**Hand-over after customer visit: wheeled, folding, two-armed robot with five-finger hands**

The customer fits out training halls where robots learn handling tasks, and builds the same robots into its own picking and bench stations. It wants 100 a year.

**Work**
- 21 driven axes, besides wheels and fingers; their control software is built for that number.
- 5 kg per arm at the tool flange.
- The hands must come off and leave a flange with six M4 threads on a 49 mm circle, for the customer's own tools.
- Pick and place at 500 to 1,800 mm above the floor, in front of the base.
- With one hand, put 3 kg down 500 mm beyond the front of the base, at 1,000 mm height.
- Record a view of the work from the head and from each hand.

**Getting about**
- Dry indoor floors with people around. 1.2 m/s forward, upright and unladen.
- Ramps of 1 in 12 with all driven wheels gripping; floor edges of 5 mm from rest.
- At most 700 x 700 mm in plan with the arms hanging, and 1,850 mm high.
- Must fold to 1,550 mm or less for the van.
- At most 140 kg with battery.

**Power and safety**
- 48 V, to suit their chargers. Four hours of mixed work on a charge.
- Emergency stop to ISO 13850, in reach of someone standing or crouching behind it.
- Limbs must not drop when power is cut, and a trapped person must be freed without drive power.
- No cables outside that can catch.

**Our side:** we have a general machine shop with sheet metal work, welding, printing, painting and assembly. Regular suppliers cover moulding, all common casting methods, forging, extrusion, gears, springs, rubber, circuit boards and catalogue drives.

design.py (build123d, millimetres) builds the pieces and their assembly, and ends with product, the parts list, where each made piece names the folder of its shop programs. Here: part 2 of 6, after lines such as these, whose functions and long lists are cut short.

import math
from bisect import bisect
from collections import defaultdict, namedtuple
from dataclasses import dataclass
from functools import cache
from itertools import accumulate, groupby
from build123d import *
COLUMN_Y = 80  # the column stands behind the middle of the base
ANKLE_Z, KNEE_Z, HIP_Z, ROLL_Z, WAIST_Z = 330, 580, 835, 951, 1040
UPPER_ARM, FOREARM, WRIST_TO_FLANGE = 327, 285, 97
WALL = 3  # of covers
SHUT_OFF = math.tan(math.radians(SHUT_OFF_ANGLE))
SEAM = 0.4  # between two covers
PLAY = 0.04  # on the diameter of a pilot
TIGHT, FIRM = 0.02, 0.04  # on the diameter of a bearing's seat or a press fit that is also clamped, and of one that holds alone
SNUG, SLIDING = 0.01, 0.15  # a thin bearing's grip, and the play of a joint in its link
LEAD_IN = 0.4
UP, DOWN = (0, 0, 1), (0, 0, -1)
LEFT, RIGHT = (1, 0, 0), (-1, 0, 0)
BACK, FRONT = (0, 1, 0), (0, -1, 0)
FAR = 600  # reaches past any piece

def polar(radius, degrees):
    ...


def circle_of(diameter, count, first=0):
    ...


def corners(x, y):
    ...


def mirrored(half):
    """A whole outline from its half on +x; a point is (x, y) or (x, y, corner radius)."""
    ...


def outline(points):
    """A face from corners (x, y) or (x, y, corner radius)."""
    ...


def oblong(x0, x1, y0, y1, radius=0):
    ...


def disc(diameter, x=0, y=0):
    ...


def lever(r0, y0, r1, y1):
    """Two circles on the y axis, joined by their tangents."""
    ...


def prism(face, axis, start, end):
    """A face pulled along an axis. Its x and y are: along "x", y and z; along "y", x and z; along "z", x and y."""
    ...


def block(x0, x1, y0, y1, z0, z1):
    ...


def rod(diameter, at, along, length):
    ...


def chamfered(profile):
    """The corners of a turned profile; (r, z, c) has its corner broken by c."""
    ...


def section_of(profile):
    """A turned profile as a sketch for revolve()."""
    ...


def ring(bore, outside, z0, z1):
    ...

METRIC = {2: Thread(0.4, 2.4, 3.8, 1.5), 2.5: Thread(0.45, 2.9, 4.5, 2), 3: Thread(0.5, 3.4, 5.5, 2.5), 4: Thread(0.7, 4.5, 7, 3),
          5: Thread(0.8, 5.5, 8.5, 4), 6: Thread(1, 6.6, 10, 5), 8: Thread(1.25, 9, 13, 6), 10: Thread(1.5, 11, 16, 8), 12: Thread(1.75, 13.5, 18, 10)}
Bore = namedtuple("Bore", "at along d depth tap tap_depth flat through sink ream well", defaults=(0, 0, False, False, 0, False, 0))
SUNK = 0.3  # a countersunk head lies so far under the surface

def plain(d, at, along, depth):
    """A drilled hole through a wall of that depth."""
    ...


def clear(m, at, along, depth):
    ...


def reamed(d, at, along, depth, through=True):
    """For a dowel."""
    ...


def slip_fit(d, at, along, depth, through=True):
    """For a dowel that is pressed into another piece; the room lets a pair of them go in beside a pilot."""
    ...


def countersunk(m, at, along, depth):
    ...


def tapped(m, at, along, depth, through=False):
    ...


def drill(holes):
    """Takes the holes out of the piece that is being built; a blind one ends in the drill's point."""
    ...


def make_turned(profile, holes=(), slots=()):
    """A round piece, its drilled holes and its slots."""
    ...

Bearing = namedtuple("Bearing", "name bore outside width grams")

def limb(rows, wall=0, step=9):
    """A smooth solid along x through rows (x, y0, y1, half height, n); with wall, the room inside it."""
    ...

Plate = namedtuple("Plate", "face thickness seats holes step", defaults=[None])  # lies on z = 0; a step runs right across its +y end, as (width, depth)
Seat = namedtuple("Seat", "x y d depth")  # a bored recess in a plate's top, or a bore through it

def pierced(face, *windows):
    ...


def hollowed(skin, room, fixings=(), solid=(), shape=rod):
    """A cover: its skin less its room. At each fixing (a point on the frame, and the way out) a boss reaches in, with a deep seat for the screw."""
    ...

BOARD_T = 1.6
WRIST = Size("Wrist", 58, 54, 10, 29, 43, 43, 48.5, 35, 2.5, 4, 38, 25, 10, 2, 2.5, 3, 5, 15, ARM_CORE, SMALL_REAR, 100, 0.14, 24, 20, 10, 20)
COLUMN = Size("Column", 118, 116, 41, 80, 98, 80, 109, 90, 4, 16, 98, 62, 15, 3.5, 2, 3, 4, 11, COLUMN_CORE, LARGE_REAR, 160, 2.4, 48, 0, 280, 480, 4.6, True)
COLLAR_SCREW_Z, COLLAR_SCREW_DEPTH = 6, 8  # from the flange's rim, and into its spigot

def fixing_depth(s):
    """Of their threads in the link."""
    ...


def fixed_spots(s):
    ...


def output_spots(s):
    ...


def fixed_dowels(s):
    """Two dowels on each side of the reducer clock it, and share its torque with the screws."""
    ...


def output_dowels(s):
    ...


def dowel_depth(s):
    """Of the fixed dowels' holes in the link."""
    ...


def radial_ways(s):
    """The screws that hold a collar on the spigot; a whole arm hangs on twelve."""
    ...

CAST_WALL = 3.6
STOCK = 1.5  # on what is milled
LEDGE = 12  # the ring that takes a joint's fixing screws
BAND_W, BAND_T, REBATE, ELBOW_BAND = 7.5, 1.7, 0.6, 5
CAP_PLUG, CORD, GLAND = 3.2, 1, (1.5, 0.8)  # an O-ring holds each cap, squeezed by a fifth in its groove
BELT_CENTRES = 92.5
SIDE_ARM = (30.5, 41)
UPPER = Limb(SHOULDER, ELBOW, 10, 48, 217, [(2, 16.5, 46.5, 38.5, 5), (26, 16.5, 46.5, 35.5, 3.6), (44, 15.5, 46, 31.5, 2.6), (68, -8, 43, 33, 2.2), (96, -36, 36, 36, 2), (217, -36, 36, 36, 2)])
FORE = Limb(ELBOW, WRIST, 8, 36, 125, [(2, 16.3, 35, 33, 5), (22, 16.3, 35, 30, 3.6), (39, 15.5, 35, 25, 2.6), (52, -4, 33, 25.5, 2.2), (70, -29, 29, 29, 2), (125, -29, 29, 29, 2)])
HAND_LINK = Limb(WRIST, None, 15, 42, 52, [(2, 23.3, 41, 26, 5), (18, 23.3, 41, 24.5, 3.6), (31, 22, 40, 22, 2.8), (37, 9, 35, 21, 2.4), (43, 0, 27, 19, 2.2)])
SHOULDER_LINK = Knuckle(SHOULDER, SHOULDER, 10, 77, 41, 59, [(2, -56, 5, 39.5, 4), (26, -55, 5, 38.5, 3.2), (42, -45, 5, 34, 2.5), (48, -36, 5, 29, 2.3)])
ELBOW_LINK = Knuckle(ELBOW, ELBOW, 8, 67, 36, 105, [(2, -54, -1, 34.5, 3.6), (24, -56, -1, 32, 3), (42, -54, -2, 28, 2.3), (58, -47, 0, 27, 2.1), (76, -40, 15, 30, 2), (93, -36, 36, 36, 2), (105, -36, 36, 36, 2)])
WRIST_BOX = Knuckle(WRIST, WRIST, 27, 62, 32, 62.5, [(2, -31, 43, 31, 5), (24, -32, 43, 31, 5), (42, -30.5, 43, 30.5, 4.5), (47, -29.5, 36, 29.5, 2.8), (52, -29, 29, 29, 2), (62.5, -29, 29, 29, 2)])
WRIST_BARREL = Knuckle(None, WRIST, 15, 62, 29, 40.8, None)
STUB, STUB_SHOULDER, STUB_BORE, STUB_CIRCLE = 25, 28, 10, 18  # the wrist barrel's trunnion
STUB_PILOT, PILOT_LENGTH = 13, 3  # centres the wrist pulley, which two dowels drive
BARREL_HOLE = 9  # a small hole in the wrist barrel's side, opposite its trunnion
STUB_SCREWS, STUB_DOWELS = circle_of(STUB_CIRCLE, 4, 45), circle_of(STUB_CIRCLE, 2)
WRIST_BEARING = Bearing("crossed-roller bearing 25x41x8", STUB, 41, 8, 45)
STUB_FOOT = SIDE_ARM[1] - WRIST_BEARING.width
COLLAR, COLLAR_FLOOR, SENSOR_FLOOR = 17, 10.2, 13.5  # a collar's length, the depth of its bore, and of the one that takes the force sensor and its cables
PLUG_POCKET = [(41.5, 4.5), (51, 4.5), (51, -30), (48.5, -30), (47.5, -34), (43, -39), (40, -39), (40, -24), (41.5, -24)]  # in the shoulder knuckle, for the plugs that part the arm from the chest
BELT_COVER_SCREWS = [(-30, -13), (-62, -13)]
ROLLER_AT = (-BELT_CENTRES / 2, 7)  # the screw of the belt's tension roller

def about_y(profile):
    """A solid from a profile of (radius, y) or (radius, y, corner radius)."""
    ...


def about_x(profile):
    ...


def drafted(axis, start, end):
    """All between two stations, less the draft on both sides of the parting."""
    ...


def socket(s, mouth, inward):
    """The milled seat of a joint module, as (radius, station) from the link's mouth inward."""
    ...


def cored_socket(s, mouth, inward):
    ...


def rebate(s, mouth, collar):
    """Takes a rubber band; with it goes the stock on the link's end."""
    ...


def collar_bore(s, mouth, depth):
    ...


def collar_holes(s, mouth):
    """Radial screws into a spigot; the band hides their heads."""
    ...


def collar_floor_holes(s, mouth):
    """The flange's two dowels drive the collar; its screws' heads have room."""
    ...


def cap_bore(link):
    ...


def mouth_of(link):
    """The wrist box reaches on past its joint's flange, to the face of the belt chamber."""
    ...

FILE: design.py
@cache
def knuckle_casting(link_name):
    """The outside and the core of a knuckle as cast."""
    link = KNUCKLES[link_name]
    s, t, r, pad = link.driver, link.carries, link.radius, STOCK + 1.2
    back, mouth, ledge = link.plane - link.depth, mouth_of(link), link.plane + link.carries.seat - LEDGE
    barrel = about_y([(0, back - 1), (r, back + 1.5, 11), (r, mouth + 5), (0, mouth + 5)]) & drafted("y", -FAR, mouth + pad)
    chamber = about_y([(0, back - 1 + CAST_WALL), (r - CAST_WALL, back + 1.3 + CAST_WALL, 7), (r - CAST_WALL, ledge, 2), (0, ledge)])
    seat = about_y([(0, mouth + 8), (t.gear / 2 - STOCK, mouth + 8), *cored_socket(t, link.plane, -1)[2:]])
    if not s:
        stub = rod(STUB_SHOULDER, (r - 6, 0, 0), LEFT, link.collar) & drafted("x", 0, link.collar + pad)
        return barrel.fuse(stub), chamber.fuse(seat, *[block(10, reach, foot, ledge + LEDGE - 2, -4.5, 4.5) for reach, foot in ((r - CAST_WALL - 0.3, ledge - 2), (r + 1, ledge + 3.5))])
    rows = link.rows if link is SHOULDER_LINK else [*link.rows[:-1], (link.collar + 5, *link.rows[-1][1:])]
    parts = [limb(rows, step=7) & drafted("x", -FAR, link.collar + pad)]
    floor = about_x([(s.output_circle / 2 - 5, link.collar - COLLAR), (FAR, link.collar - COLLAR), (FAR, FAR), (s.output_circle / 2 - 5, FAR)])
    passage = limb(rows, CAST_WALL, 7) - rod(2 * r + (0.8 if link is SHOULDER_LINK else -1), (0, ledge + 0.5, 0), BACK, FAR) - floor
    if link is SHOULDER_LINK:
        parts.append(rod(s.rim, (r, 0, 0), LEFT, 25) & drafted("x", r + 0.9, link.collar + pad))
        passage = (passage - block(link.collar - COLLAR_FLOOR - 4, FAR, -FAR, FAR, -FAR, FAR)).fuse(prism(outline(PLUG_POCKET), "z", -9.5, 9.5))
    if link is WRIST_BOX:
        eye = WRIST_BEARING.outside / 2 + 7
        parts.append(prism(Rot(0, 0, -90) * lever(eye, -BELT_CENTRES, r - 2, 0), "y", 0, FAR) & drafted("y", SIDE_ARM[0], mouth + pad - 0.3))
        passage -= block(-FAR, FAR, link.plane - 4, FAR, -FAR, FAR)
    return barrel.fuse(*parts), chamber.fuse(seat, passage, rod(s.output - 2 * STOCK, (link.collar - COLLAR_FLOOR + STOCK, 0, 0), LEFT, 17))


def knuckle_holes(link):
    t = link.carries
    on_ledge = lambda a, b: (b, link.plane + t.seat, a) if link in (SHOULDER_LINK, WRIST_BARREL) else (a, link.plane + t.seat, b)
    holes = [tapped(t.m, on_ledge(*spot), FRONT, fixing_depth(t)) for spot in fixed_spots(t)]
    holes += [slip_fit(t.m, on_ledge(*spot), FRONT, dowel_depth(t), False) for spot in fixed_dowels(t)]
    if not link.driver:
        holes += [*[tapped(3, (link.collar, y, z), RIGHT, 9) for y, z in STUB_SCREWS], *[reamed(3, (link.collar, y, z), RIGHT, 7, False) for y, z in STUB_DOWELS]]
        return holes + [plain(STUB_BORE, (link.collar, 0, 0), RIGHT, link.collar - 19), plain(3, (-link.radius, BARREL_HOLE, 0), LEFT, link.radius - t.gear / 2 + 0.1)]
    if link is WRIST_BOX:
        holes += [tapped(m, (x, SIDE_ARM[1], z), FRONT, depth, m == 6) for m, depth, spots in ((3, 7, BELT_COVER_SCREWS), (6, SIDE_ARM[1] - SIDE_ARM[0], [ROLLER_AT])) for x, z in spots]
    return holes + collar_holes(link.driver, link.collar) + collar_floor_holes(link.driver, link.collar)


def make_knuckle(link_name):
    link = KNUCKLES[link_name]
    s, t, mouth = link.driver, link.carries, mouth_of(link)
    outside, core = knuckle_casting(link_name)
    with BuildPart() as casting:
        add(outside)
        add(core, mode=Mode.SUBTRACT)
        add(about_y(socket(t, link.plane, -1)), mode=Mode.SUBTRACT)
        if link is WRIST_BOX:
            seat = (WRIST_BEARING.outside + PLAY) / 2
            add(block(-FAR, FAR, mouth, FAR, -FAR, FAR), mode=Mode.SUBTRACT)
            add(rod(t.rim + 1, (0, link.plane, 0), BACK, FAR), mode=Mode.SUBTRACT)
            add(Pos(-BELT_CENTRES, 0, 0) * about_y([(0, 0), (seat - 2, 0), (seat - 2, STUB_FOOT), (seat, STUB_FOOT), (seat, mouth - LEAD_IN), (seat + LEAD_IN, mouth), (0, mouth)]), mode=Mode.SUBTRACT)
        else:
            add(rod(t.rim + 1, (0, mouth, 0), BACK, 5), mode=Mode.SUBTRACT)
        if link is ELBOW_LINK:
            add(about_y([(t.rim / 2 - REBATE, mouth - ELBOW_BAND), (t.rim / 2 + 1, mouth - ELBOW_BAND), (t.rim / 2 + 1, mouth + 1), (t.rim / 2 - REBATE, mouth + 1)]), mode=Mode.SUBTRACT)
        if s:
            add(about_x(rebate(s, link.collar, True)), mode=Mode.SUBTRACT)
            add(about_x(collar_bore(s, link.collar, COLLAR_FLOOR)), mode=Mode.SUBTRACT)
        else:
            add(about_x([(0, link.collar), ((STUB + TIGHT) / 2, link.collar), ((STUB + TIGHT) / 2, STUB_FOOT), (STUB, STUB_FOOT), (STUB, FAR), (0, FAR)]), mode=Mode.SUBTRACT)
            add(rod(STUB_PILOT, (link.collar, 0, 0), RIGHT, PILOT_LENGTH), mode=Mode.SUBTRACT)
        drill(knuckle_holes(link))
    return casting.part


def cap_profile(link):
    """The black cap on a bend joint."""
    plug, edge = cap_bore(link) / 2 - 0.1, link.driver.rim / 2 - 3.2
    return [(0, 0.3), (plug - 2.2, 0.3), (plug - 2.2, -CAP_PLUG), (plug, -CAP_PLUG, 0.2), (plug, 0), (edge, 0), (edge, 2.2, 0.8), (0, 2.2)]


def make_cap(link):
    width, depth = GLAND
    with BuildPart() as cap:
        revolve(section_of(cap_profile(link)), Axis.Z)
        revolve(section_of(ring(cap_bore(link) - 2 * depth, cap_bore(link) + 1, -(CAP_PLUG + width) / 2, (width - CAP_PLUG) / 2)), Axis.Z, mode=Mode.SUBTRACT)
    return cap.part


def o_ring_bore(link):
    return cap_bore(link) - 2 * CORD


def make_o_ring(link):
    with BuildPart() as o_ring:
        Torus((o_ring_bore(link) + CORD) / 2, CORD / 2)
    return o_ring.part


def band_bore(s):
    """About 2% under the size of its seat."""
    return s.rim - 2 * REBATE - 1.2


def make_band(s, width=BAND_W):
    """Stretched over a seam and its screws."""
    return make_turned(ring(band_bore(s), band_bore(s) + 2 * BAND_T, 0, width))


LIMBS = {"Upper arm": UPPER, "Forearm": FORE, "Hand link": HAND_LINK}
KNUCKLES = {"Shoulder knuckle": SHOULDER_LINK, "Elbow knuckle": ELBOW_LINK, "Wrist box": WRIST_BOX, "Wrist barrel": WRIST_BARREL}


# ---------------------------------------------------------------- wrist belt, force sensor, cameras and hands
TEETH, BELT_PITCH, BELT_W, PULLEY_W = 28, 5, 15, 16  # 5MGT
BELT_T, ROLLER_D, ROLLER_THROW = 1.7, 32, 1.5  # a roller of the least size that the belt's back may run on; half a turn of its eccentric bush takes up 4.5 of the belt's length
PULLEY_D = round(TEETH * BELT_PITCH / math.pi - 1.14, 2)
GROOVE_R, GROOVE_DEPTH, GROOVE_FLANK, TIP_R = 1.55, 2, 7, 0.5  # the 5MGT groove: its round root, the lean of its flanks, and the radius at each tooth's tip
RIM_R, RIM_T, RIM_TOP = 23, 1.5, 0.7  # a flange guides the belt outside the drive pulley, and one inside the wrist pulley
PULLEY_Y = WRIST_BOX.plane + WRIST.spigot_top
BELT_COVER_Y = 64.5
SENSOR_H = 19
TOOL_CIRCLE = 49
ADAPTER_H = WRIST_TO_FLANGE - HAND_LINK.length - SENSOR_H
HAND_SPIGOT, HAND_SCREW_Z = 36, 8
CAMERA_PAD, CAMERA_LEAN = 31, 42  # the outrigger's seat on the sensor, and the camera's lean from upright
CAMERA_AT = (88, -95)  # the wrist camera's middle, from the top of the sensor
PAD_SCREWS = (-5, -14)
SENSOR_BORE, SENSOR_OUTLET = 18, (60, -7, 5)  # angle, height and diameter of the way out for the camera's cable and its plug
LEAD_COVER_Y, LEAD_WALL = (10, 20, 34), 1.6  # the outrigger's side, and the outsides of the cover's arm and head
KNUCKLE_Z, FINGER_PITCH, FINGER_W = -146, 19, 16  # from the tool flange; the hand's back looks along +x
THUMB_Y, THUMB_SWING, THUMB_BEND = -21, (-18, -60), (-39, -66)


def pulley_profile(driven):
    r = PULLEY_D / 2
    if not driven:
        return [(11, 0, LEAD_IN), (r, 0), (r, PULLEY_W), (RIM_R, PULLEY_W), (RIM_R, PULLEY_W + RIM_T, LEAD_IN), (11, PULLEY_W + RIM_T, 1)]
    hub = SIDE_ARM[1] - PULLEY_Y  # clamps the bearing's inner ring
    pilot, tip = (STUB_PILOT - PLAY) / 2, hub - PILOT_LENGTH
    return [(STUB_BORE / 2, tip), (pilot, tip, 0.3), (pilot, hub), (STUB_SHOULDER / 2, hub), (STUB_SHOULDER / 2, hub + 0.4), (RIM_R, hub + 0.4), (RIM_R, RIM_TOP), (r, RIM_TOP), (r, PULLEY_W),
            (14, PULLEY_W, 1), (14, 3), (STUB_BORE / 2, 3, LEAD_IN)]


def pulley_holes(driven):
    if driven:
        return [clear(3, (x, y, 3), DOWN, 4) for x, y in STUB_SCREWS] + [slip_fit(3, (x, y, 3), DOWN, 4) for y, x in STUB_DOWELS]
    top = PULLEY_W + RIM_T  # the heads are sunk, for the cables pass over them
    return [countersunk(WRIST.m, (x, y, top), DOWN, top) for x, y in output_spots(WRIST)] + [slip_fit(WRIST.m, (x, y, top), DOWN, top) for x, y in output_dowels(WRIST)]


def groove_length(driven):
    return PULLEY_W - RIM_TOP * driven


def groove_side(side):
    """One side of the groove on +x, from the pulley's rim inward: where the tip's radius begins, its centre, where the flank begins, and where the root begins."""
    r, out = PULLEY_D / 2, Vector(polar(1, side * (90 + GROOVE_FLANK)))
    root, along = Vector(r - GROOVE_DEPTH + GROOVE_R, 0), Vector(polar(1, side * GROOVE_FLANK))
    foot = root + out * (GROOVE_R + TIP_R)
    centre = foot + along * (math.sqrt((r - TIP_R) ** 2 - foot.dot(out) ** 2) - foot.dot(along))
    return centre.normalized() * r, centre, centre - out * TIP_R, root + out * GROOVE_R


def groove_wall():
    """From tip to tip."""
    def tip(start, centre, end):
        return Edge.make_three_point_arc(start, centre + (start + end - centre * 2).normalized() * TIP_R, end)

    (a, p, b, c), (f, q, e, d) = groove_side(1), groove_side(-1)
    return [tip(a, p, b), Edge.make_line(b, c), Edge.make_three_point_arc(c, (PULLEY_D / 2 - GROOVE_DEPTH, 0), d), Edge.make_line(d, e), tip(e, q, f)]


def make_pulley(driven):
    ends = [groove_side(side)[0] for side in (-1, 1)]
    groove = Face(Wire([*groove_wall(), *Wire.make_polygon([ends[0], ends[0] * 1.1, ends[1] * 1.1, ends[1]], close=False).edges()]))
    with BuildPart() as pulley:
        revolve(section_of(pulley_profile(driven)), Axis.Z)
        with BuildSketch(Plane.XY.offset(PULLEY_W)):
            with PolarLocations(0, TEETH):
                add(groove)
        extrude(amount=-groove_length(driven), mode=Mode.SUBTRACT)
        drill(pulley_holes(driven))
    return pulley.part


def roller_centre():
    """Its bush stands half way through its travel. x and z in the wrist box."""
    return ROLLER_AT[0] + ROLLER_THROW, ROLLER_AT[1]


def belt_outline(out):
    """Round both pulleys and under the roller, so far out from the pulleys' tips; x and y are the wrist box's x and -z."""
    r, bent, (x, z) = PULLEY_D / 2 + out, ROLLER_D / 2 + BELT_T - out, roller_centre()
    roller, pulleys, touch = Vector(x, -z), (Vector(0, 0), Vector(-BELT_CENTRES, 0)), []
    for pulley, side in zip(pulleys, (1, -1)):
        to = roller - pulley
        way = to.normalized().rotate(Axis.Z, side * math.degrees(math.acos((r + bent) / to.length)))
        touch.append((pulley + way * r, roller - way * bent))
    (a, b), (d, c) = touch
    tops = [pulley + Vector(0, r) for pulley in pulleys]
    return Face(Wire([Edge.make_three_point_arc(tops[0], (r, 0), a), Edge.make_line(a, b), Edge.make_three_point_arc(b, roller + Vector(0, bent), c), Edge.make_line(c, d),
                      Edge.make_three_point_arc(d, (-BELT_CENTRES - r, 0), tops[1]), Edge.make_line(*tops[::-1])]))


def make_belt():
    """350-5MGT-15; its teeth are left off."""
    with BuildPart() as belt:
        extrude(belt_outline(BELT_T), BELT_W, dir=UP)
        extrude(belt_outline(0), BELT_W, dir=UP, mode=Mode.SUBTRACT)
    return belt.part


ROLLER_H, ROLLER_HEAD, ROLLER_BORE, ROLLER_WELL = PULLEY_Y + PULLEY_W + 1.5 - SIDE_ARM[1], 1.6, 20, 3.5


def make_roller_bush():
    """About the roller's axis. Two flats on its head take a spanner."""
    stem, neck = ROLLER_BORE / 2, ROLLER_H - ROLLER_HEAD
    with BuildPart() as bush:
        revolve(section_of([(0, 0), (stem + 4, 0), (stem + 4, 1.2), (stem, 1.2), (stem, neck), (stem + 3, neck), (stem + 3, ROLLER_H), (0, ROLLER_H)]), Axis.Z)
        add([block(-FAR, FAR, *sorted((side * (stem + 2), side * FAR)), neck, FAR) for side in (1, -1)], mode=Mode.SUBTRACT)
        drill([countersunk(6, (-ROLLER_THROW, 0, ROLLER_H), DOWN, ROLLER_H)._replace(well=ROLLER_WELL - SUNK)])
    return bush.part


def make_roller():
    """On needles."""
    top = ROLLER_H - ROLLER_HEAD - 0.1
    return make_turned([(ROLLER_BORE / 2 + 0.05, 1.3), (ROLLER_D / 2, 1.3, 0.3), (ROLLER_D / 2, top, 0.3), (ROLLER_BORE / 2 + 0.05, top)])


def make_belt_cover():
    """In the wrist box's coordinates."""
    def lid(inset):
        top, eye, half = 44 - inset, WRIST_BEARING.outside / 2 + 7.5 - inset, WRIST_BOX.radius - 1 - inset
        face = outline([(top, half, 12 - inset), (-BELT_CENTRES - eye, eye, eye - 1), (-BELT_CENTRES - eye, -eye, eye - 1), (top, -half, 12 - inset)])
        solid = prism(face, "y", SIDE_ARM[1] - inset, BELT_COVER_Y - inset)
        return solid.fillet(7 - inset, solid.faces().sort_by(Axis.Y)[-1].edges())

    with BuildPart() as cover:
        add(hollowed(lid(0), lid(2), [((x, SIDE_ARM[1], z), BACK) for x, z in BELT_COVER_SCREWS]))
    return cover.part


def sensor_holes():
    angle, z, outlet = SENSOR_OUTLET
    return [*[tapped(WRIST.m, (x * WRIST.output / 2, y * WRIST.output / 2, COLLAR_SCREW_Z), (-x, -y, 0), 7) for x, y in radial_ways(WRIST)], plain(outlet, (0, 0, z), (*polar(1, angle), 0), WRIST.rim / 2 + 1),
            *[tapped(4, (x, y, -SENSOR_H), UP, 8) for x, y in circle_of(TOOL_CIRCLE, 6, 30)], *[tapped(3, (CAMERA_PAD, 0, z), RIGHT, 8) for z in PAD_SCREWS]]


def make_force_sensor():
    spigot, r, top = (WRIST.spigot - PLAY) / 2, WRIST.rim / 2, WRIST.spigot_top - WRIST.rim_top
    with BuildPart() as sensor:
        revolve(section_of([(SENSOR_BORE / 2, -SENSOR_H), (r, -SENSOR_H, LEAD_IN), (r, 0, LEAD_IN), (spigot, 0), (spigot, top, LEAD_IN), (12, top), (SENSOR_BORE / 2, 2)]), Axis.Z)
        add(block(r - 3, CAMERA_PAD, -10, 10, 1 - SENSOR_H, -1))
        drill(sensor_holes())
    return sensor.part


def adapter_profile():
    r, bore = WRIST.rim / 2, HAND_SPIGOT / 2
    return [(bore, 0, LEAD_IN), (r, 0, 0.5), (r, ADAPTER_H - BAND_W), (r - REBATE, ADAPTER_H - BAND_W), (r - REBATE, ADAPTER_H), (bore, ADAPTER_H, LEAD_IN)]


def adapter_holes():
    """The rim leaves room only for a narrow counterbore, so the holes are of ISO 273's fine series: each shank keeps its head off the wall."""
    holes = []
    for x, y in circle_of(TOOL_CIRCLE, 6, 30):
        holes += [plain(4.3, (x, y, 0), UP, ADAPTER_H), Bore((x, y, 0), UP, 7.4, ADAPTER_H - 10, flat=True)]
    return holes + [countersunk(3, (x * WRIST.rim / 2, y * WRIST.rim / 2, HAND_SCREW_Z), (-x, -y, 0), 12) for x, y in circle_of(2, 3)]


def camera_frame():
    """Of the wrist camera, in the sensor's coordinates: x runs down the outrigger, and it looks along z."""
    down = Vector(math.sin(math.radians(CAMERA_LEAN)), 0, -math.cos(math.radians(CAMERA_LEAN)))
    return Plane((CAMERA_AT[0], 0, CAMERA_AT[1]), x_dir=down, z_dir=(down.Z, 0, -down.X))


def outrigger_point(along, behind):
    point = camera_frame().from_local_coords((along, 0, -behind))
    return round(point.X, 2), round(point.Z, 2)


def outrigger():
    """Lies flat: x outward, y up."""
    half, back = 10, 11.5
    face = outline([(CAMERA_PAD, 0), (CAMERA_PAD, -20), (CAMERA_PAD + 2, -20), (CAMERA_PAD + 2, -30, 6), outrigger_point(-21.5, -3), outrigger_point(-21.5, back), outrigger_point(18, back),
                    (*outrigger_point(18, back + 4), 2), (*outrigger_point(-26, back + 4), 6), (*outrigger_point(-34, back - 1), 6), (CAMERA_PAD + 13, -22, 8), (CAMERA_PAD + 13, 0, 3)])
    way = camera_frame().z_dir
    holes = [clear(3, (CAMERA_PAD + 13, y, half), RIGHT, 13) for y in PAD_SCREWS]
    holes += [tapped(3, (x, z, 0), UP, 7) for x, z in lead_cover_screws()]
    return Plate(face, 2 * half, [], holes + [clear(3, (*outrigger_point(along, back + 4), half), (way.X, way.Z, 0), 4) for along in (-10, 10)])


def lead_cover_screws():
    """As (x, z); the first stands between the outrigger's own screws."""
    return [(CAMERA_PAD + 9.3, sum(PAD_SCREWS) / 2), outrigger_point(-58, 9.7)]


def lead_cover_parts(inset):
    """An arm on the outrigger's side, and a head at the sensor's. With inset, the room inside, which is open to both and to the camera's socket."""
    i, (foot, low, high), left, right = inset, LEAD_COVER_Y, CAMERA_PAD + 2.3, CAMERA_PAD + 12.5
    arm = outline([(left + i, -10), (left + i, i / 3 - 29.5), outrigger_point(i - 21.5, i - 1.8), outrigger_point(i - 21.5, 9 - i), (right - i, -22 - i / 3), (right - i, -10)])
    head = outline([(8 + i, foot - i), (8 + i, high - i, 4 - i), (32.5 - 0.7 * i, high - i, 4 - i), (37 - 0.7 * i, low - i), (right - i, low - i), (right - i, foot - i)])
    return [prism(arm, "y", foot - i, low - i), prism(head, "z", i - 20, -1.5 - i)]


def make_lead_cover():
    """Closes in the wrist camera's lead; in the sensor's coordinates."""
    foot, low, _ = LEAD_COVER_Y
    with BuildPart() as cover:
        add(lead_cover_parts(0))
        add([*lead_cover_parts(LEAD_WALL), rod(WRIST.rim + 2, (0, 0, -FAR), UP, 2 * FAR)], mode=Mode.SUBTRACT)
        add([rod(6, (x, foot, z), BACK, low - foot - 1) for x, z in lead_cover_screws()])
        drill([clear(3, (x, low, z), FRONT, low - foot) for x, z in lead_cover_screws()])
    return cover.part


def wrist_camera_holes():
    return [tapped(3, (x, 0, -11.5), UP, 5) for x in (-10, 10)]


def make_wrist_camera():
    """42 x 42 x 23, with two M3 holes 20 apart."""
    with BuildPart() as camera:
        extrude(Pos(0, 0, -11.5) * oblong(-21, 21, -21, 21, 6), 21.5)
        drill(wrist_camera_holes())
    return camera.part


def make_wrist_camera_face():
    """Its lenses, and with them the wide side of its view, lie along the hand: it sees from the wrist to 5 degrees off the tool's axis, past the fingertips."""
    with BuildPart() as glass:
        extrude(Pos(0, 0, 10) * oblong(-21, 21, -21, 21, 6), 1.5)
        add([rod(9, (x, 0, 11), UP, 1) for x in (-9, 9)], mode=Mode.SUBTRACT)
    return glass.part


USB_SHELL, USB_GRIP = (8.25, 2.4, 6.5), (12.35, 6.5, 16)  # a USB-C plug's widths, heights and lengths
LOOM_PLUG, COAXIAL_PLUG = (11, 5.4, 20), (3.6, 16)  # both mated with their sockets


def usb_section(size, y0, y1, room=0):
    half_w, half_h = size[0] / 2 + room, size[1] / 2 + room
    return prism(oblong(-half_w, half_w, -half_h, half_h, 0.9 * half_h), "y", y0, y1)


def make_camera_plug():
    """It goes in along -y."""
    with BuildPart() as plug:
        add([usb_section(USB_GRIP, 0, USB_GRIP[2]), usb_section(USB_SHELL, -USB_SHELL[2], 0)])
    return plug.part


def make_loom_plug():
    """Two bevelled corners key it, and a groove marks where its halves part."""
    w, h, length = LOOM_PLUG
    with BuildPart() as plug:
        extrude(outline(chamfered([(-w / 2, -h / 2, 1), (w / 2, -h / 2), (w / 2, h / 2), (-w / 2, h / 2, 1)])), length, dir=UP)
        add([block(-FAR, FAR, *sorted((side * (h / 2 - SEAM), side * FAR)), (length - SEAM) / 2, (length + SEAM) / 2) for side in (1, -1)], mode=Mode.SUBTRACT)
    return plug.part


def make_coaxial_plug():
    r, length = COAXIAL_PLUG[0] / 2, COAXIAL_PLUG[1]
    return make_turned([(0, 0), (1.2, 0), (1.2, 3), (r, 4), (r, length - 4), (1.2, length - 3), (1.2, length), (0, length)])


def depth_camera_holes():
    return [tapped(3, (x, 0, 0), FRONT, 6) for x in (-22.5, 22.5)]


def make_depth_camera():
    """90 x 25 x 25, with two M3 holes 45 apart and a USB-C socket in its back; it looks along -y."""
    with BuildPart() as camera:
        add(prism(oblong(-45, 45, -12.5, 12.5, 12), "y", -25, 0))
        add([rod(9, (x, -24.4, 0), FRONT, 1) for x in (-32, -17, 4, 30)], mode=Mode.SUBTRACT)
        add(usb_section(USB_SHELL, -USB_SHELL[2] - 0.2, 0, 0.05), mode=Mode.SUBTRACT)
        drill(depth_camera_holes())
    return camera.part


def wide_camera_holes():
    return [*[plain(2.4, (x, 0, 0), BACK, 4) for x in (-11.5, 11.5)], *[tapped(2, (0, 0, z), BACK, 4, through=True) for z in (-11.5, 11.5)]]


def make_wide_camera():
    """A 130 degree lens on a flange; it looks along -y."""
    with BuildPart() as camera:
        add(prism(oblong(-15, 15, -15, 15, 4), "y", 0, 4))
        add(about_y([(0, -8), (7, -7, 1), (7, 2), (8.5, 2), (8.5, 14), (0, 14)]))
        drill(wide_camera_holes())
    return camera.part


HANGING = Plane((0, 0, 0), x_dir=DOWN, z_dir=BACK)  # a limb's x runs down, its y along -x


def hand_holes():
    return [tapped(3, (x * HAND_SPIGOT / 2, y * HAND_SPIGOT / 2, HAND_SCREW_Z), (-x, -y, 0), 7) for x, y in circle_of(2, 3)]


def make_hand_wrist():
    spigot = (HAND_SPIGOT - PLAY) / 2
    return make_turned([(0, -38), (22, -38), (22, -25), (27.5, -25, 2), (27.5, 0), (spigot, 0), (spigot, 14, LEAD_IN), (6, 14), (6, 8), (0, 8)], hand_holes())


@cache
def palm():
    return HANGING * limb([(38, -20, 20, 21, 2), (48, -19, 19, 24, 2.3), (66, -18, 18, 33, 3), (100, -17, 16, 39, 3.6), (137.5, -13, 11, 38.5, 4.5)], step=12)


def hand_back_region():
    return prism(outline([(1, -FAR), (FAR, -FAR), (FAR, -46), (1, -50, 14)]), "y", -FAR, FAR)


def make_palm(side):
    """Holds the hand's six actuators and their driver. For the right hand the thumb is at the other edge."""
    with BuildPart() as hand:
        add(palm())
        add(hand_back_region(), mode=Mode.SUBTRACT)
        add(block(-FAR, THUMB_SWING[0] + 11.5, *sorted((side * (THUMB_Y + 11.5), -side * FAR)), THUMB_SWING[1] - 12.2, THUMB_SWING[1] + 12.2), mode=Mode.SUBTRACT)
    return hand.part


def make_hand_back():
    with BuildPart() as back:
        add(palm())
        add(hand_back_region(), mode=Mode.INTERSECT)
    return back.part


def make_finger_root():
    """About its knuckle; the linkage that curls the tip is left out."""
    with BuildPart() as root:
        add(prism(Rot(0, 0, -10) * lever(7.5, -30, 8.4, 0), "y", -FINGER_W / 2, FINGER_W / 2))
        chamfer(root.edges().filter_by(lambda e: abs(e.center().Y) > FINGER_W / 2 - 0.01), 2)
        add([rod(5, (*spot[:1], side * (FINGER_W / 2 - 0.5), spot[1]), (0, side, 0), 1) for spot in ((0, 0), polar(30, -100)) for side in (1, -1)], mode=Mode.SUBTRACT)
    return root.part


def make_finger_tip():
    with BuildPart() as tip:
        add(HANGING * limb([(32, -1, 14, 7.6, 2.6), (44, 4, 19, 7.6, 2.4), (56, 12, 26, 7, 2.2), (65, 21, 31, 5.5, 2), (69, 26, 31, 3, 2)], step=6))
        add(prism(Rot(0, 0, -10) * lever(7.5, -30, 8.4, 0), "y", -FAR, FAR), mode=Mode.SUBTRACT)
    return tip.part


def make_thumb_base():
    """About its upright swing axis."""
    bend = THUMB_BEND[0] - THUMB_SWING[0], THUMB_BEND[1] - THUMB_SWING[1]
    with BuildPart() as base:
        Cylinder(11, 24)
        add(prism(outline([(0, 12), (-14, 12, 12), (bend[0] - 9, bend[1] + 3), (bend[0], bend[1]), (bend[0] + 10, -12), (0, -12)]), "y", -10, 10))
        add(rod(20.2, (bend[0], -FAR, bend[1]), BACK, 2 * FAR), mode=Mode.SUBTRACT)
    return base.part


def make_thumb():
    """About its bend axis."""
    with BuildPart() as thumb:
        add(rod(20, (0, -10, 0), BACK, 20))
        add(HANGING * limb([(3, -6, 9, 9, 2.6), (16, -3, 19, 9.6, 2.5), (34, 8, 28, 9.4, 2.4), (52, 14, 31, 8.4, 2.2), (66, 16, 28, 6.5, 2), (72, 19, 25, 3, 2)], step=7))
    return thumb.part


# ---------------------------------------------------------------- base
BASE_X, BASE_Y, BASE_CORNER = 228, 280, 35  # half width and half length
SKIRT_Z, DECK_Z, SKIRT_T, DECK_T = 15, 184, 1.5, 3
WINDOW_Z, WINDOW_END, WINDOW_CORNER, DOOR_X = (41, 163), -187, 12, 100  # the black front
PANEL_LAP = 5
FLOOR_Z, TOP_PLATE_Z, FRAME_T = 18, 169, 8
FLOOR_TOP, FRAME_TOP = FLOOR_Z + FRAME_T, TOP_PLATE_Z + FRAME_T
WHEEL_D, WHEEL_W, WHEEL_X, AXLE, AXLE_FLAT = 140, 45, 200, 15, 1.5
CASTOR_D, CASTOR_TRAIL, CASTOR_H, CASTOR_X, CASTOR_Y = 63, 20, 80, 165, 218
# On each side a rocker carries the drive wheel and the rear castor, and shares the load between them. As weight moves onto the front castors, the drive wheels lose their grip:
# they slide before the back can lift, so no brake can tip the robot. All six wheels stay down on a ramp of 1 in 10. It climbs an edge of 6 from rest and of 10 at a roll
PIVOT_Y, PIVOT_Z, PIVOT_PIN, ROCK, BUMP = 105, 55, (12, 50), 4, 8  # it rocks so many degrees each way, and lifts so far to its stops
ROCKER_T, ROCKER_TOP, AXLE_BOSS = 20, 102, 20
PIVOT_BUSH, BUSH_FLANGE, END_PLAY = 16, (20, 2), 0.2
HUB_D, HUB_W = 24, 18  # the rocker is spot-faced to this width for the bushes' flanges
HUB_FOOT = 18  # from the pivot down to the mouth of the set screw that locks its pin
PIVOT_CHEEK_T, PIVOT_SCREWS = 12, (-9, 9)
CASTORS, BASE_POSTS = corners(CASTOR_X, CASTOR_Y), corners(205, 130)
FRONT_CASTORS = CASTORS[2:]
RISER_POSTS = [(x, y) for x in (120, -120) for y in (-80, 140)]
RISER_X, RISER_Y, FOOT_Z = 151, (-120, 172), 234
DECK_SCREWS, BUMP_STOPS = [(side * x, y) for x, y in ((160, -246), (205, 170)) for side in (1, -1)], [(side * CASTOR_X, y) for side in (1, -1) for y in (0, 2 * PIVOT_Y)]
LIDAR_Y, LIDAR_D, LIDAR_TOP = -237, 55, 229
LIDAR_SCREWS = [(x, LIDAR_Y) for x in (-34, 34)]
TRUNK_HOLE, TRUNK_SLEEVE, BUMPER_LEAD = (-90, 105), 20, (100, 19.5)
REAR_SCREWS, FRONT_SCREWS, SIDE_SCREW_Y, REAR_SEAM_Y = (-100, 100), (-186, 186), 180, 225  # of the skirt and the rear panel
SKIRT_TOP, SKIRT_SCREW_Z = DECK_Z - SEAM, (FLOOR_Z + FRAME_T / 2, TOP_PLATE_Z + FRAME_T / 2)
Button = namedtuple("Button", "xs bore depth head height")  # xs: its places across the rear panel
PANEL_PARTS = {"Stop button": Button([0], 22, 42, 36, 26), "Power button": Button([-55], 19, 30, 22, 2.5), "Charge socket": Button([55], 24, 28, 31, 4),  # at the back
               "Reset button": Button([100], 19, 30, 22, 2.5), "Release button": Button([-100], 19, 30, 22, 2.5), "Brake button": Button([], 19, 30, 22, 2.5),
               "Data socket": Button([-138], 24, 30, 31, 4), "Antenna": Button([-175, 175], 16, 12, 30, 10)}
PANEL_Z, BASE_CAMERA_Z, PANEL_NUT_H = 125, 125, 4
CAMERA_SPACER, BUMPER_DEPTH = 6, 10  # the base's lens lies inside the skirt, and the safety edge stands out before all else
Unit = namedtuple("Unit", "size at feet m")  # a bought box on the floor plate, with the holes of its feet
BATTERY, BATTERY_Y = (220, 300, 135), -65  # it slides in from the front on two rails
RAIL_Y, RAIL_L, RAIL_W, RAIL_T, RAIL_BED = -40, 250, 20, 12, 3
RAIL_X = BATTERY[0] / 2 + 0.5  # the foot of a rail's shoulder
RAIL_SCREWS = (-100, 0, 100)
COMPUTER = Unit((110, 110, 66), (-55, 175), corners(40, 62), 4)
WHEEL_DRIVER = Unit((32, 76, 125), (-140, -118), [(0, 45), (0, -45)], 4)
CHOPPER = Unit((32, 76, 90), (141, -118), WHEEL_DRIVER.feet, 4)
SAFETY_RELAY = Unit((24, 80, 100), (134, 45), [(0, 47), (0, -47)], 4)
TILT_SENSOR = Unit((24, 36, 18), (-134, 30), [(0, 25), (0, -25)], 4)
CONTACTORS = [Unit((42, 42, 58), (x, 232), [(0, 28), (0, -28)], 4) for x in (32, 84)]
POWER_BOARD = Unit((100, 76, 1.6), (62, 148), corners(45, 33), 3)
POWER_PLUGS = {"battery": (-28, -28), "charge": (-6, -28), "wheels": (16, -28), "column": (36, -14), "contactor": (0, 8), "chopper": (33, -24),  # where they stand on the power board
               "computer": (-42, 8), "switch": (-31, 31), "release": (-17, 31), "relay": (-3, 31), "lidar": (12, 31), "brakes": (-44, -7)}
FOOT_T, STANDOFF_H = 3, 10
BATTERY_PLUG = (78, BATTERY_Y - BATTERY[1] / 2 - 8, 55)  # the mouth of its socket, which looks left
CONTACTOR_POLES = [((x, 0, CONTACTORS[0].size[2]), UP) for x in (-11, 11)]


def feet_of(unit):
    return [(unit.at[0] + x, unit.at[1] + y) for x, y in unit.feet]


def rail_screws():
    return [(side * (RAIL_X + RAIL_W / 4), RAIL_Y + y) for side in (1, -1) for y in RAIL_SCREWS]


def battery_rail():
    """About the middle of its shoulder's foot. The battery lies in the step, and its ears are screwed to the rails' front ends."""
    holes = [clear(5, (x, -RAIL_W / 4, RAIL_T), DOWN, RAIL_T) for x in RAIL_SCREWS] + [tapped(5, (end * RAIL_L / 2, -RAIL_W / 4, RAIL_T / 2), (-end, 0, 0), 11) for end in (1, -1)]
    return Plate(oblong(-RAIL_L / 2, RAIL_L / 2, -RAIL_W / 2, RAIL_W / 2), RAIL_T, [], holes, (RAIL_W / 2, RAIL_T - RAIL_BED))


def battery_ears():
    """Where the heads of its two screws bear."""
    return [(side * (RAIL_X + RAIL_W / 4), RAIL_Y - RAIL_L / 2 - FOOT_T, FLOOR_TOP + RAIL_T / 2) for side in (1, -1)]

def make_battery():
    """Its handle and its shrouded socket are at the front."""
    (w, l, h), front, foot, (x, y, z) = BATTERY, BATTERY_Y - BATTERY[1] / 2, FLOOR_TOP + RAIL_BED, BATTERY_PLUG
    with BuildPart() as battery:
        add(prism(oblong(-w / 2, w / 2, front, front + l, 6), "z", foot, foot + h))
        add([block(a - RAIL_W / 4 - (a > 0) * 2, a + RAIL_W / 4 + (a < 0) * 2, b, b + FOOT_T, FLOOR_TOP + 1, foot + 18) for a, b, _ in battery_ears()])
        add(prism(pierced(oblong(-60, 60, front - 28, front + 8, 8), oblong(-52, 52, front - 20, front + 1, 3)), "z", 84, 96))
        add(block(x - 48, x, y - 8, front, z - 18, z + 18))
        drill([clear(5, ear, BACK, FOOT_T) for ear in battery_ears()])
    return battery.part


def cheek_middles(side):
    """The x of the two cheeks in which a rocker's pin turns."""
    return [side * CASTOR_X + k * (HUB_W / 2 + END_PLAY + BUSH_FLANGE[1] + PIVOT_CHEEK_T / 2) for k in (-1, 1)]


def under_screws():
    """Into the posts and the rockers' cheeks. They are countersunk, so that nothing but wheels lies below the skirt."""
    return BASE_POSTS + [(x, PIVOT_Y + y) for side in (1, -1) for x in cheek_middles(side) for y in PIVOT_SCREWS]


def frame_corners():
    x, y = BASE_X - SKIRT_T - 0.1, BASE_Y - SKIRT_T - 0.1
    return x, y, BASE_CORNER + 1


def skirt_threads():
    """At the back and the sides of both plates."""
    x, y, _ = frame_corners()
    return [tapped(4, (at, y, FRAME_T / 2), FRONT, 8) for at in REAR_SCREWS] + [tapped(4, (side * x, SIDE_SCREW_Y, FRAME_T / 2), (-side, 0, 0), 8) for side in (1, -1)]


def floor_plate():
    x, y, r = frame_corners()
    well = WHEEL_X - WHEEL_W / 2 - 3
    notch = [(BUMPER_LEAD[0] - 5, -y, 1), (BUMPER_LEAD[0] - 5, 24 - y, 4), (BUMPER_LEAD[0] + 5, 24 - y, 4), (BUMPER_LEAD[0] + 5, -y, 1)]
    face = outline(mirrored([*notch, (x, -y, r), (x, -66, 2), (well, -66, 4), (well, 66, 4), (x, 66, 2), (x, y, r)]))
    holes = [countersunk(6, (*spot, 0), UP, FRAME_T) for spot in under_screws()] + [tapped(5, (*spot, FRAME_T), DOWN, FRAME_T, through=True) for spot in rail_screws()]
    holes += [tapped(unit.m, (*spot, FRAME_T), DOWN, FRAME_T, through=True) for unit in (COMPUTER, WHEEL_DRIVER, CHOPPER, SAFETY_RELAY, TILT_SENSOR, *CONTACTORS, POWER_BOARD) for spot in feet_of(unit)]
    holes += skirt_threads() + [tapped(4, (at, -y, FRAME_T / 2), BACK, 7.5) for at in FRONT_SCREWS]
    return Plate(pierced(face, *[disc(2 * CASTOR_TRAIL + CASTOR_D + 5, *spot) for spot in CASTORS]), FRAME_T, [], holes)


def top_plate():
    x, y, r = frame_corners()
    holes = [clear(m, (*spot, FRAME_T), DOWN, FRAME_T) for m, spots in ((6, BASE_POSTS + BUMP_STOPS), (8, FRONT_CASTORS + RISER_POSTS)) for spot in spots]
    holes += [tapped(4, (*spot, FRAME_T), DOWN, FRAME_T, through=True) for spot in DECK_SCREWS + LIDAR_SCREWS] + skirt_threads()
    return Plate(pierced(oblong(-x, x, -y, y, r), disc(TRUNK_SLEEVE, *TRUNK_HOLE), disc(14, 0, LIDAR_Y), oblong(-60, 60, -50, 110, 20)), FRAME_T, [], holes)


def deck():
    windows = [disc(LIDAR_D + 1, 0, LIDAR_Y), disc(TRUNK_SLEEVE + 2, *TRUNK_HOLE), *[disc(41, *spot) for spot in RISER_POSTS], *[disc(METRIC[4].clear, *spot) for spot in DECK_SCREWS]]
    return Plate(pierced(oblong(-BASE_X, BASE_X, -BASE_Y, BASE_Y, BASE_CORNER), *windows), DECK_T, [], [])


def skirt_holes():
    """At the front, as (x, z, diameter)."""
    return [*[(x, SKIRT_SCREW_Z[0], METRIC[4].clear) for x in FRONT_SCREWS], (-BUMPER_LEAD[0], BUMPER_LEAD[1], 4)]


def rear_openings():
    """Screws, buttons, sockets, antennas and the vents behind the computer, as faces in x and z."""
    vents = [oblong(-80, 80, z - 1.5, z + 1.5, 1.4) for z in (60, 68, 76, 84, 150, 158)]
    return [*[disc(METRIC[4].clear, x, z) for x in REAR_SCREWS for z in SKIRT_SCREW_Z], *[disc(part.bore + 0.3, x, PANEL_Z) for part in PANEL_PARTS.values() for x in part.xs], *vents]


def skirt_wall(y0, y1):
    with BuildPart() as wall:
        with BuildSketch(Plane.XY.offset(SKIRT_Z)):
            RectangleRounded(2 * BASE_X, 2 * BASE_Y, BASE_CORNER)
            offset(amount=-SKIRT_T, mode=Mode.SUBTRACT)
            add(oblong(-FAR, FAR, y0, y1), mode=Mode.INTERSECT)
        extrude(amount=SKIRT_TOP - SKIRT_Z)
    return wall.part


SILL_SLIT = 0.2  # the sill under the window is rolled in two halves, which the front door straps together


def make_skirt():
    """Front and sides in one strip. It draws off forward and lays bare the wheels and the battery, which slides out after it once the lidar is unplugged."""
    with BuildPart() as skirt:
        add(skirt_wall(-FAR, REAR_SEAM_Y - SEAM))
        add(prism(outline([(-FAR, WINDOW_Z[0]), (WINDOW_END, WINDOW_Z[0], WINDOW_CORNER), (WINDOW_END, WINDOW_Z[1], WINDOW_CORNER), (-FAR, WINDOW_Z[1])]), "x", -FAR, FAR), mode=Mode.SUBTRACT)
        add(prism(oblong(-SILL_SLIT / 2, SILL_SLIT / 2, 0, WINDOW_Z[0] + 1), "y", -FAR, 0), mode=Mode.SUBTRACT)
        add([rod(d, (x, 5 - BASE_Y, z), FRONT, 10) for x, z, d in skirt_holes()] + [rod(METRIC[4].clear, (-FAR, SIDE_SCREW_Y, z), LEFT, 2 * FAR) for z in SKIRT_SCREW_Z], mode=Mode.SUBTRACT)
    return skirt.part


def make_rear_panel():
    """Comes off for the fuses, the contactors and the computer"""
    with BuildPart() as panel:
        add(skirt_wall(REAR_SEAM_Y, FAR))
        add([prism(face, "y", BASE_Y - 5, FAR) for face in rear_openings()], mode=Mode.SUBTRACT)
    return panel.part


PANEL_H = WINDOW_Z[1] - WINDOW_Z[0] + 2 * PANEL_LAP


def make_corner_panel():
    """The left one, about the height of its middle; turned over, it is the right one."""
    with BuildPart() as panel:
        with BuildSketch():
            RectangleRounded(2 * (BASE_X - SKIRT_T), 2 * (BASE_Y - SKIRT_T), BASE_CORNER - SKIRT_T)
            offset(amount=-SKIRT_T, mode=Mode.SUBTRACT)
            add(oblong(DOOR_X + SEAM, FAR, -FAR, WINDOW_END + PANEL_LAP), mode=Mode.INTERSECT)
        extrude(amount=PANEL_H / 2, both=True)
    return panel.part


def front_door():
    """About its middle; the base's camera looks through it."""
    eye = BASE_CAMERA_Z - sum(WINDOW_Z) / 2
    vents = [oblong(-60, 60, y - 1.5, y + 1.5, 1.4) for y in (-14, -22, -30, -38)]
    return Plate(pierced(oblong(-DOOR_X, DOOR_X, -PANEL_H / 2, PANEL_H / 2, 1), disc(14.6, 0, eye), *[disc(METRIC[2].clear, 0, eye + y) for y in (-11.5, 11.5)], *vents), SKIRT_T, [], [])


def make_bumper():
    """A hollow safety edge, which gives 7."""
    with BuildPart() as edge:
        add(prism(outline([(0, 0), (0, 7), (-BUMPER_DEPTH, 7, 3), (-BUMPER_DEPTH, 0, 3)]), "x", -178, 178))
    return edge.part


Post = namedtuple("Post", "d length top foot material")  # tapped at both ends, or at the top alone
BASE_POST = Post(20, TOP_PLATE_Z - FLOOR_TOP, 6, 6, "steel")
CASTOR_POST = Post(36, TOP_PLATE_Z - CASTOR_H, 8, 10, "steel")
RISER_POST = Post(40, FOOT_Z - FRAME_TOP, 8, 8, "aluminium")
BUMP_STOP = Post(16, TOP_PLATE_Z - ROCKER_TOP - BUMP, 6, 0, "aluminium")


def post_profile(post):
    return [(0, 0), (post.d / 2, 0, 0.5), (post.d / 2, post.length, 0.5), (0, post.length)]


def post_holes(post):
    return [tapped(m, (0, 0, z), way, 2.5 * m) for m, z, way in ((post.top, post.length, DOWN), (post.foot, 0, UP)) if m]


AXLE_AT = (-PIVOT_Y, WHEEL_D / 2 - PIVOT_Z)  # in the rocker


def rocker():
    """Lies flat, about its pivot, with x to the back. Two set screws bear on the axle's flats and one on the pivot's pin, and the castor's stem is screwed into its tail."""
    (x, y), top, pad, castor, middle = AXLE_AT, ROCKER_TOP - PIVOT_Z, CASTOR_H - PIVOT_Z, CASTOR_Y - PIVOT_Y, ROCKER_T / 2
    face = outline([(x - AXLE_BOSS, top, 3), (x - AXLE_BOSS, y - AXLE_BOSS, 6), (x + 2 * AXLE_BOSS, y - AXLE_BOSS, 20), (14, -20, 20), (56, pad, 10), (castor + 23, pad, 3), (castor + 23, top, 3)])
    holes = [reamed(AXLE, (x, y, ROCKER_T), DOWN, ROCKER_T), reamed(PIVOT_PIN[0], (0, 0, ROCKER_T), DOWN, ROCKER_T), tapped(10, (castor, pad, middle), BACK, top - pad, through=True)]
    holes += [Bore((0, 0, z), way, HUB_D, (ROCKER_T - HUB_W) / 2, flat=True) for z, way in ((ROCKER_T, DOWN), (0, UP))]
    holes.append(tapped(8, (0, -HUB_FOOT, middle), BACK, HUB_FOOT - PIVOT_PIN[0] / 2 + 2, through=True))
    return Plate(face, ROCKER_T, [], holes + [tapped(8, (x - AXLE_BOSS * u, y - AXLE_BOSS * v, middle), (u, v, 0), AXLE_BOSS - AXLE / 2 + 1.5, through=True) for u, v in ((1, 0), (0, 1))])


def rocker_cheek():
    """Lies flat, about the pivot."""
    foot = FLOOR_TOP - PIVOT_Z
    holes = [reamed(PIVOT_BUSH, (0, 0, PIVOT_CHEEK_T), DOWN, PIVOT_CHEEK_T), *[tapped(6, (x, foot, PIVOT_CHEEK_T / 2), BACK, 14) for x in PIVOT_SCREWS]]
    return Plate(outline(mirrored([(18, foot), (18, 17, 16)])), PIVOT_CHEEK_T, [], holes)


def make_pivot_bush():
    """Its flange lies below z = 0."""
    bore, outside, (flange, thick) = PIVOT_PIN[0] / 2 + 0.025, (PIVOT_BUSH + FIRM) / 2, BUSH_FLANGE
    return make_turned([(bore, -thick, 0.3), (flange / 2, -thick), (flange / 2, 0), (outside, 0), (outside, PIVOT_CHEEK_T, 0.3), (bore, PIVOT_CHEEK_T)])


def make_set_screw(m, length):
    """ISO 4026."""
    with BuildPart() as screw:
        revolve(section_of([(0, -length), (m / 2, -length, 0.16 * m), (m / 2, 0, 0.08 * m), (0, 0)]), Axis.Z)
        with BuildSketch():
            RegularPolygon(m / 4, 6, major_radius=False)
        extrude(amount=-m / 2, mode=Mode.SUBTRACT)
    return screw.part


def make_wheel_stator():
    """The hub servo's axle, with two flats for the set screws, and its stator; z points outward from the wheel's middle."""
    inner, shoulder, flat = CASTOR_X - ROCKER_T / 2 - WHEEL_X - 2, CASTOR_X + ROCKER_T / 2 - WHEEL_X, AXLE / 2 - AXLE_FLAT
    with BuildPart() as axle:
        revolve(section_of([(0, inner), ((AXLE - PLAY) / 2, inner, 0.5), ((AXLE - PLAY) / 2, shoulder), (10, shoulder), (10, -15), (48, -15), (48, 15), (0, 15)]), Axis.Z)
        add([block(flat, FAR, -FAR, FAR, inner, shoulder - 2), block(-FAR, FAR, flat, FAR, inner, shoulder - 2)], mode=Mode.SUBTRACT)
    return axle.part


def make_wheel():
    """The hub servo's rotor with its polyurethane tread."""
    r, w = WHEEL_D / 2, WHEEL_W / 2
    return make_turned([(10.1, -w + 2), (54, -w + 2), (54, -w), (r, -w, 5), (r, w, 5), (54, w), (54, w - 2), (0, w - 2), (0, 16), (49, 16), (49, -16), (10.1, -16)])


def make_castor_stem():
    return make_turned([(0, CASTOR_H - 8), (19, CASTOR_H - 8), (19, CASTOR_H), (5, CASTOR_H), (5, CASTOR_H + 18, 0.8), (0, CASTOR_H + 18)])


def make_castor_fork():
    axle = CASTOR_D / 2
    with BuildPart() as fork:
        add(prism(outline([(-19, CASTOR_H - 8.1), (-19, CASTOR_H - 14), (CASTOR_TRAIL - 4, axle - 12, 6), (CASTOR_TRAIL + 10, axle - 4, 6), (21, CASTOR_H - 8.1)]), "x", -14, 14))
        add(block(-11, 11, -FAR, FAR, 0, CASTOR_H - 12), mode=Mode.SUBTRACT)
        add(rod(8, (-15, CASTOR_TRAIL, axle), LEFT, 30))
    return fork.part


def make_castor_wheel():
    return make_turned([(4.05, -10.5), (CASTOR_D / 2, -10.5, 3), (CASTOR_D / 2, 10.5, 3), (4.05, 10.5)])


def make_unit(unit, fins=0, studs=()):
    """A box with a foot under its screws; fins cool it, and studs take its cables."""
    (w, l, h), reach = unit.size, [max(abs(spot[k]) for spot in unit.feet) + unit.m + 2 for k in (0, 1)]
    with BuildPart() as box:
        extrude(oblong(-w / 2, w / 2, -l / 2, l / 2, 6), h)
        extrude(oblong(-reach[0], reach[0], -reach[1], reach[1], 3), FOOT_T)
        if fins:
            with Locations((0, 0, h)):
                with GridLocations((w - 16) / (fins - 1), 1, fins, 1):
                    Box((w - 16) / fins / 2, l, 16, mode=Mode.SUBTRACT)
        for at, way in studs:
            add(rod(10, at, way, 8))
        drill([clear(unit.m, (x, y, FOOT_T), DOWN, FOOT_T) for x, y in unit.feet])
    return box.part


def make_power_board():
    with BuildPart() as board:
        with BuildSketch():
            RectangleRounded(*POWER_BOARD.size[:2], 3)
            with Locations(POWER_BOARD.feet):
                Circle(1.6, mode=Mode.SUBTRACT)
        extrude(amount=BOARD_T)
    return board.part


def make_standoff():
    """M3, male below and female above."""
    with BuildPart() as standoff:
        with BuildSketch():
            RegularPolygon(2.75, 6, major_radius=False)
        extrude(amount=STANDOFF_H)
        add(rod(3, (0, 0, 0), DOWN, 6))
        drill([tapped(3, (0, 0, STANDOFF_H), DOWN, 6)])
    return standoff.part


def make_panel_nut(bore):
    with BuildPart() as nut:
        with BuildSketch():
            RegularPolygon(bore / 2 + 2.5, 6, major_radius=False)
            Circle(bore / 2, mode=Mode.SUBTRACT)
        extrude(amount=PANEL_NUT_H)
    return nut.part


def make_panel_part(name):
    """A button or socket for a round hole in a panel; z looks out."""
    _, bore, depth, head, height = PANEL_PARTS[name]
    stem = [(bore / 2 + 3, 0), (bore / 2 + 3, 3), (bore / 3, 3), (bore / 3, height - 9), (head / 2, height - 9), (head / 2, height, 4)] if height > 10 else [(head / 2, 0), (head / 2, height, 1)]
    return make_turned([(0, -depth), (bore / 2, -depth, 1), (bore / 2, 0), *stem, (0, height)])


def make_lidar():
    top, r = LIDAR_TOP - FRAME_TOP, LIDAR_D / 2
    with BuildPart() as lidar:
        revolve(section_of([(0, 0), (r, 0), (r, 22), (r - 1.5, 22), (r - 2.5, top - 8), (r - 1, top - 8), (r - 1, top, 2), (0, top)]), Axis.Z)
        extrude(oblong(-40, 40, -8, 8, 7), 2)
        drill([clear(4, (x, 0, 2), DOWN, 2) for x, _ in LIDAR_SCREWS])
    return lidar.part


def make_riser():
    """The black collar between deck and foot; its sides rise into the foot's notches."""
    y0, y1, foot = *RISER_Y, DECK_Z + DECK_T
    with BuildPart() as riser:
        add(prism(oblong(-RISER_X, RISER_X, y0, y1, 8), "z", foot, NOTCH_Z - SEAM))
        add(prism(oblong(WALL - RISER_X, RISER_X - WALL, y0 + WALL, y1 - WALL, 5), "z", foot, FAR), mode=Mode.SUBTRACT)
        add([block(-FAR, FAR, *span, FOOT_Z, FAR) for span in ((-FAR, y0 + 8), (COLUMN_Y + NOTCH[1] - 2, FAR))], mode=Mode.SUBTRACT)
        add([prism(pierced(oblong(*sorted((side * 96, side * (RISER_X - 1))), y - 24, y + 24, 3), disc(RISER_POST.d + 0.4, side * abs(x), y)), "z", foot, foot + WALL)
             for x, y in RISER_POSTS for side in [math.copysign(1, x)]])
    return riser.part


# ---------------------------------------------------------------- foot and leg
CHEEK_X, CHEEK_T, RECESS = 61, 15, 7.5  # the plates on both sides of shin and pelvis
JOINT_X = CHEEK_X - COLUMN.rim_top  # the plane of the ankle, knee and hip joints
SEAT_X = JOINT_X + COLUMN.seat
IDLER = Bearing("thin ball bearing 6812-2RS 60x78x10", 60, 78, 10, 100)
IDLER_SEAT, IDLER_PROUD = IDLER.outside - TIGHT, 0.2  # its outer ring stands proud of the seat, and a cap clamps it there
IDLER_DEPTH, IDLER_CAP, IDLER_CAP_T, IDLER_SCREWS = IDLER.width - IDLER_PROUD, (73, 96), 3, circle_of(88, 6, 30)
TRUNNION_STEP, TRUNNION_BORE, CABLE_WINDOW = 5.5, 46, 40
TRUNNION_SCREWS = circle_of(71, 4, 45)
FRAME_DOWEL = (5, 20)
IDLER_X = CHEEK_X + RECESS - 8 - TRUNNION_STEP  # the face of the support bearing's seat
LEG_X, LEG_R, LEG_T = 59, 64, 12
SHIN, THIGH = KNEE_Z - ANKLE_Z, HIP_Z - KNEE_Z
SPACER_Y, SPACER_H, SPACER_T = 30, 110, 15
SPACER_X = (LEG_T - IDLER_X, SEAT_X - LEG_T)
SHIN_SCREWS = [(sum(SPACER_X) / 2, (ANKLE_Z + KNEE_Z) / 2 + z) for z in (-25, 25)]
BEAM_Y, BEAM_T, BEAM_Z = -59, 20, (648, 766)
BEAM_SCREWS, BEAM_STEP = (662, 697, 732), (20, 17.5)  # the step's height and depth: the waist's drum swings into it
CHEEK_ROUNDS = (61, KNEE_Z - 3, 66, HIP_Z - 7)  # the thigh cover's radius and centre at the knee and at the hip
CHEEK_OUT, CHEEK_EDGE = (106, 110), 31
THIGH_SCREWS, THIGH_HOLE = (KNEE_Z + 50, HIP_Z - 55), 772
FOOT_PLATE_T = 10
FOOT_TOP = FOOT_Z + FOOT_PLATE_T
FOOT_X, FOOT_Y, RIM_Z, NOTCH, NOTCH_Z, TOE_X, HEEL_Y, CHEEK_TOP = 188, (-290, 162), 264, (-202, 70), 252, 124, 70, 394
ANKLE_SCREWS = (-52, 0, 52)
FOOT_SCREWS = [((60, FOOT_Y[1]), BACK), ((140, FOOT_Y[1]), BACK), ((FOOT_X, 95), LEFT), ((FOOT_X, -225), LEFT)]  # on the left side, in the rim
TOE_SCREW, TOE_SEAT = (136, -234), 262.5  # its head shows on top of each toe


def cheek_seat(y, trunnion=True):
    """A joint's flange bears round the recess, under sixteen screws and two dowels; or a trunnion sits in it."""
    floor = CHEEK_T - RECESS
    holes = [hole(COLUMN.m, (a, y + b, CHEEK_T), DOWN, CHEEK_T) for hole, spots in ((clear, output_spots), (slip_fit, output_dowels)) for a, b in spots(COLUMN)]
    return Seat(0, y, COLUMN.spigot - PLAY + SLIDING, RECESS), holes + [clear(5, (a, y + b, floor), DOWN, floor) for a, b in TRUNNION_SCREWS if trunnion]


def joint_seat(s, y, thickness):
    """A joint's housing is piloted in it, and screwed and dowelled to its top."""
    return Seat(0, y, s.body + SLIDING, thickness), [hole(s.m, (a, y + b, thickness), DOWN, thickness, through=True) for hole, spots in ((tapped, fixed_spots), (slip_fit, fixed_dowels)) for a, b in spots(s)]


def foot_plate():
    x, waist, (front, back) = FOOT_X - WALL, RISER_X - WALL - 1, FOOT_Y
    face = outline(mirrored([(TOE_X - 0.5, front), (TOE_X - 0.5, front + WALL + 0.1), (x, front + WALL + 0.1, 27), (x, NOTCH[0] - 1, 2), (waist, NOTCH[0] - 1, 3), (waist, NOTCH[1] + 1, 3), (x, NOTCH[1] + 1, 2), (x, back - WALL, 22)]))
    holes = [clear(8, (a, b, FOOT_PLATE_T), DOWN, FOOT_PLATE_T) for a, b in [*[(a, b - COLUMN_Y) for a, b in RISER_POSTS], *[(side * (CHEEK_X + CHEEK_T / 2), b) for side in (1, -1) for b in ANKLE_SCREWS]]]
    holes += [tapped(3, (side * (a - WALL * way[0]), b - WALL * way[1], FOOT_PLATE_T / 2), (-side * way[0], -way[1], 0), 7) for (a, b), way in FOOT_SCREWS for side in (1, -1)]
    holes += [tapped(3, (side * TOE_SCREW[0], TOE_SCREW[1], FOOT_PLATE_T), DOWN, FOOT_PLATE_T, through=True) for side in (1, -1)]
    return Plate(pierced(face, disc(TRUNK_SLEEVE + 2, TRUNK_HOLE[0], TRUNK_HOLE[1] - COLUMN_Y)), FOOT_PLATE_T, [], holes)


def ankle_cheek_outline(more=0):
    """About the ankle's axis; with more, the foot cover's opening for it, whose sides lean."""
    foot, r, lean = FOOT_TOP - ANKLE_Z, 50 + more, SHUT_OFF * bool(more)
    low = FOOT_Z - ANKLE_Z if more else foot
    return outline(mirrored([(66 + more + (foot + 24 - low) * lean, low), (66 + more, foot + 24, 20), (r - (foot + 56) * lean, foot + 56, 20), (r - r * lean, r, r - 0.5 - r * lean)]))


def ankle_cheek():
    seat, holes = cheek_seat(0)
    return Plate(pierced(ankle_cheek_outline(), disc(CABLE_WINDOW)), CHEEK_T, [seat], holes + [tapped(8, (x, FOOT_TOP - ANKLE_Z, CHEEK_T / 2), BACK, 18) for x in ANKLE_SCREWS])
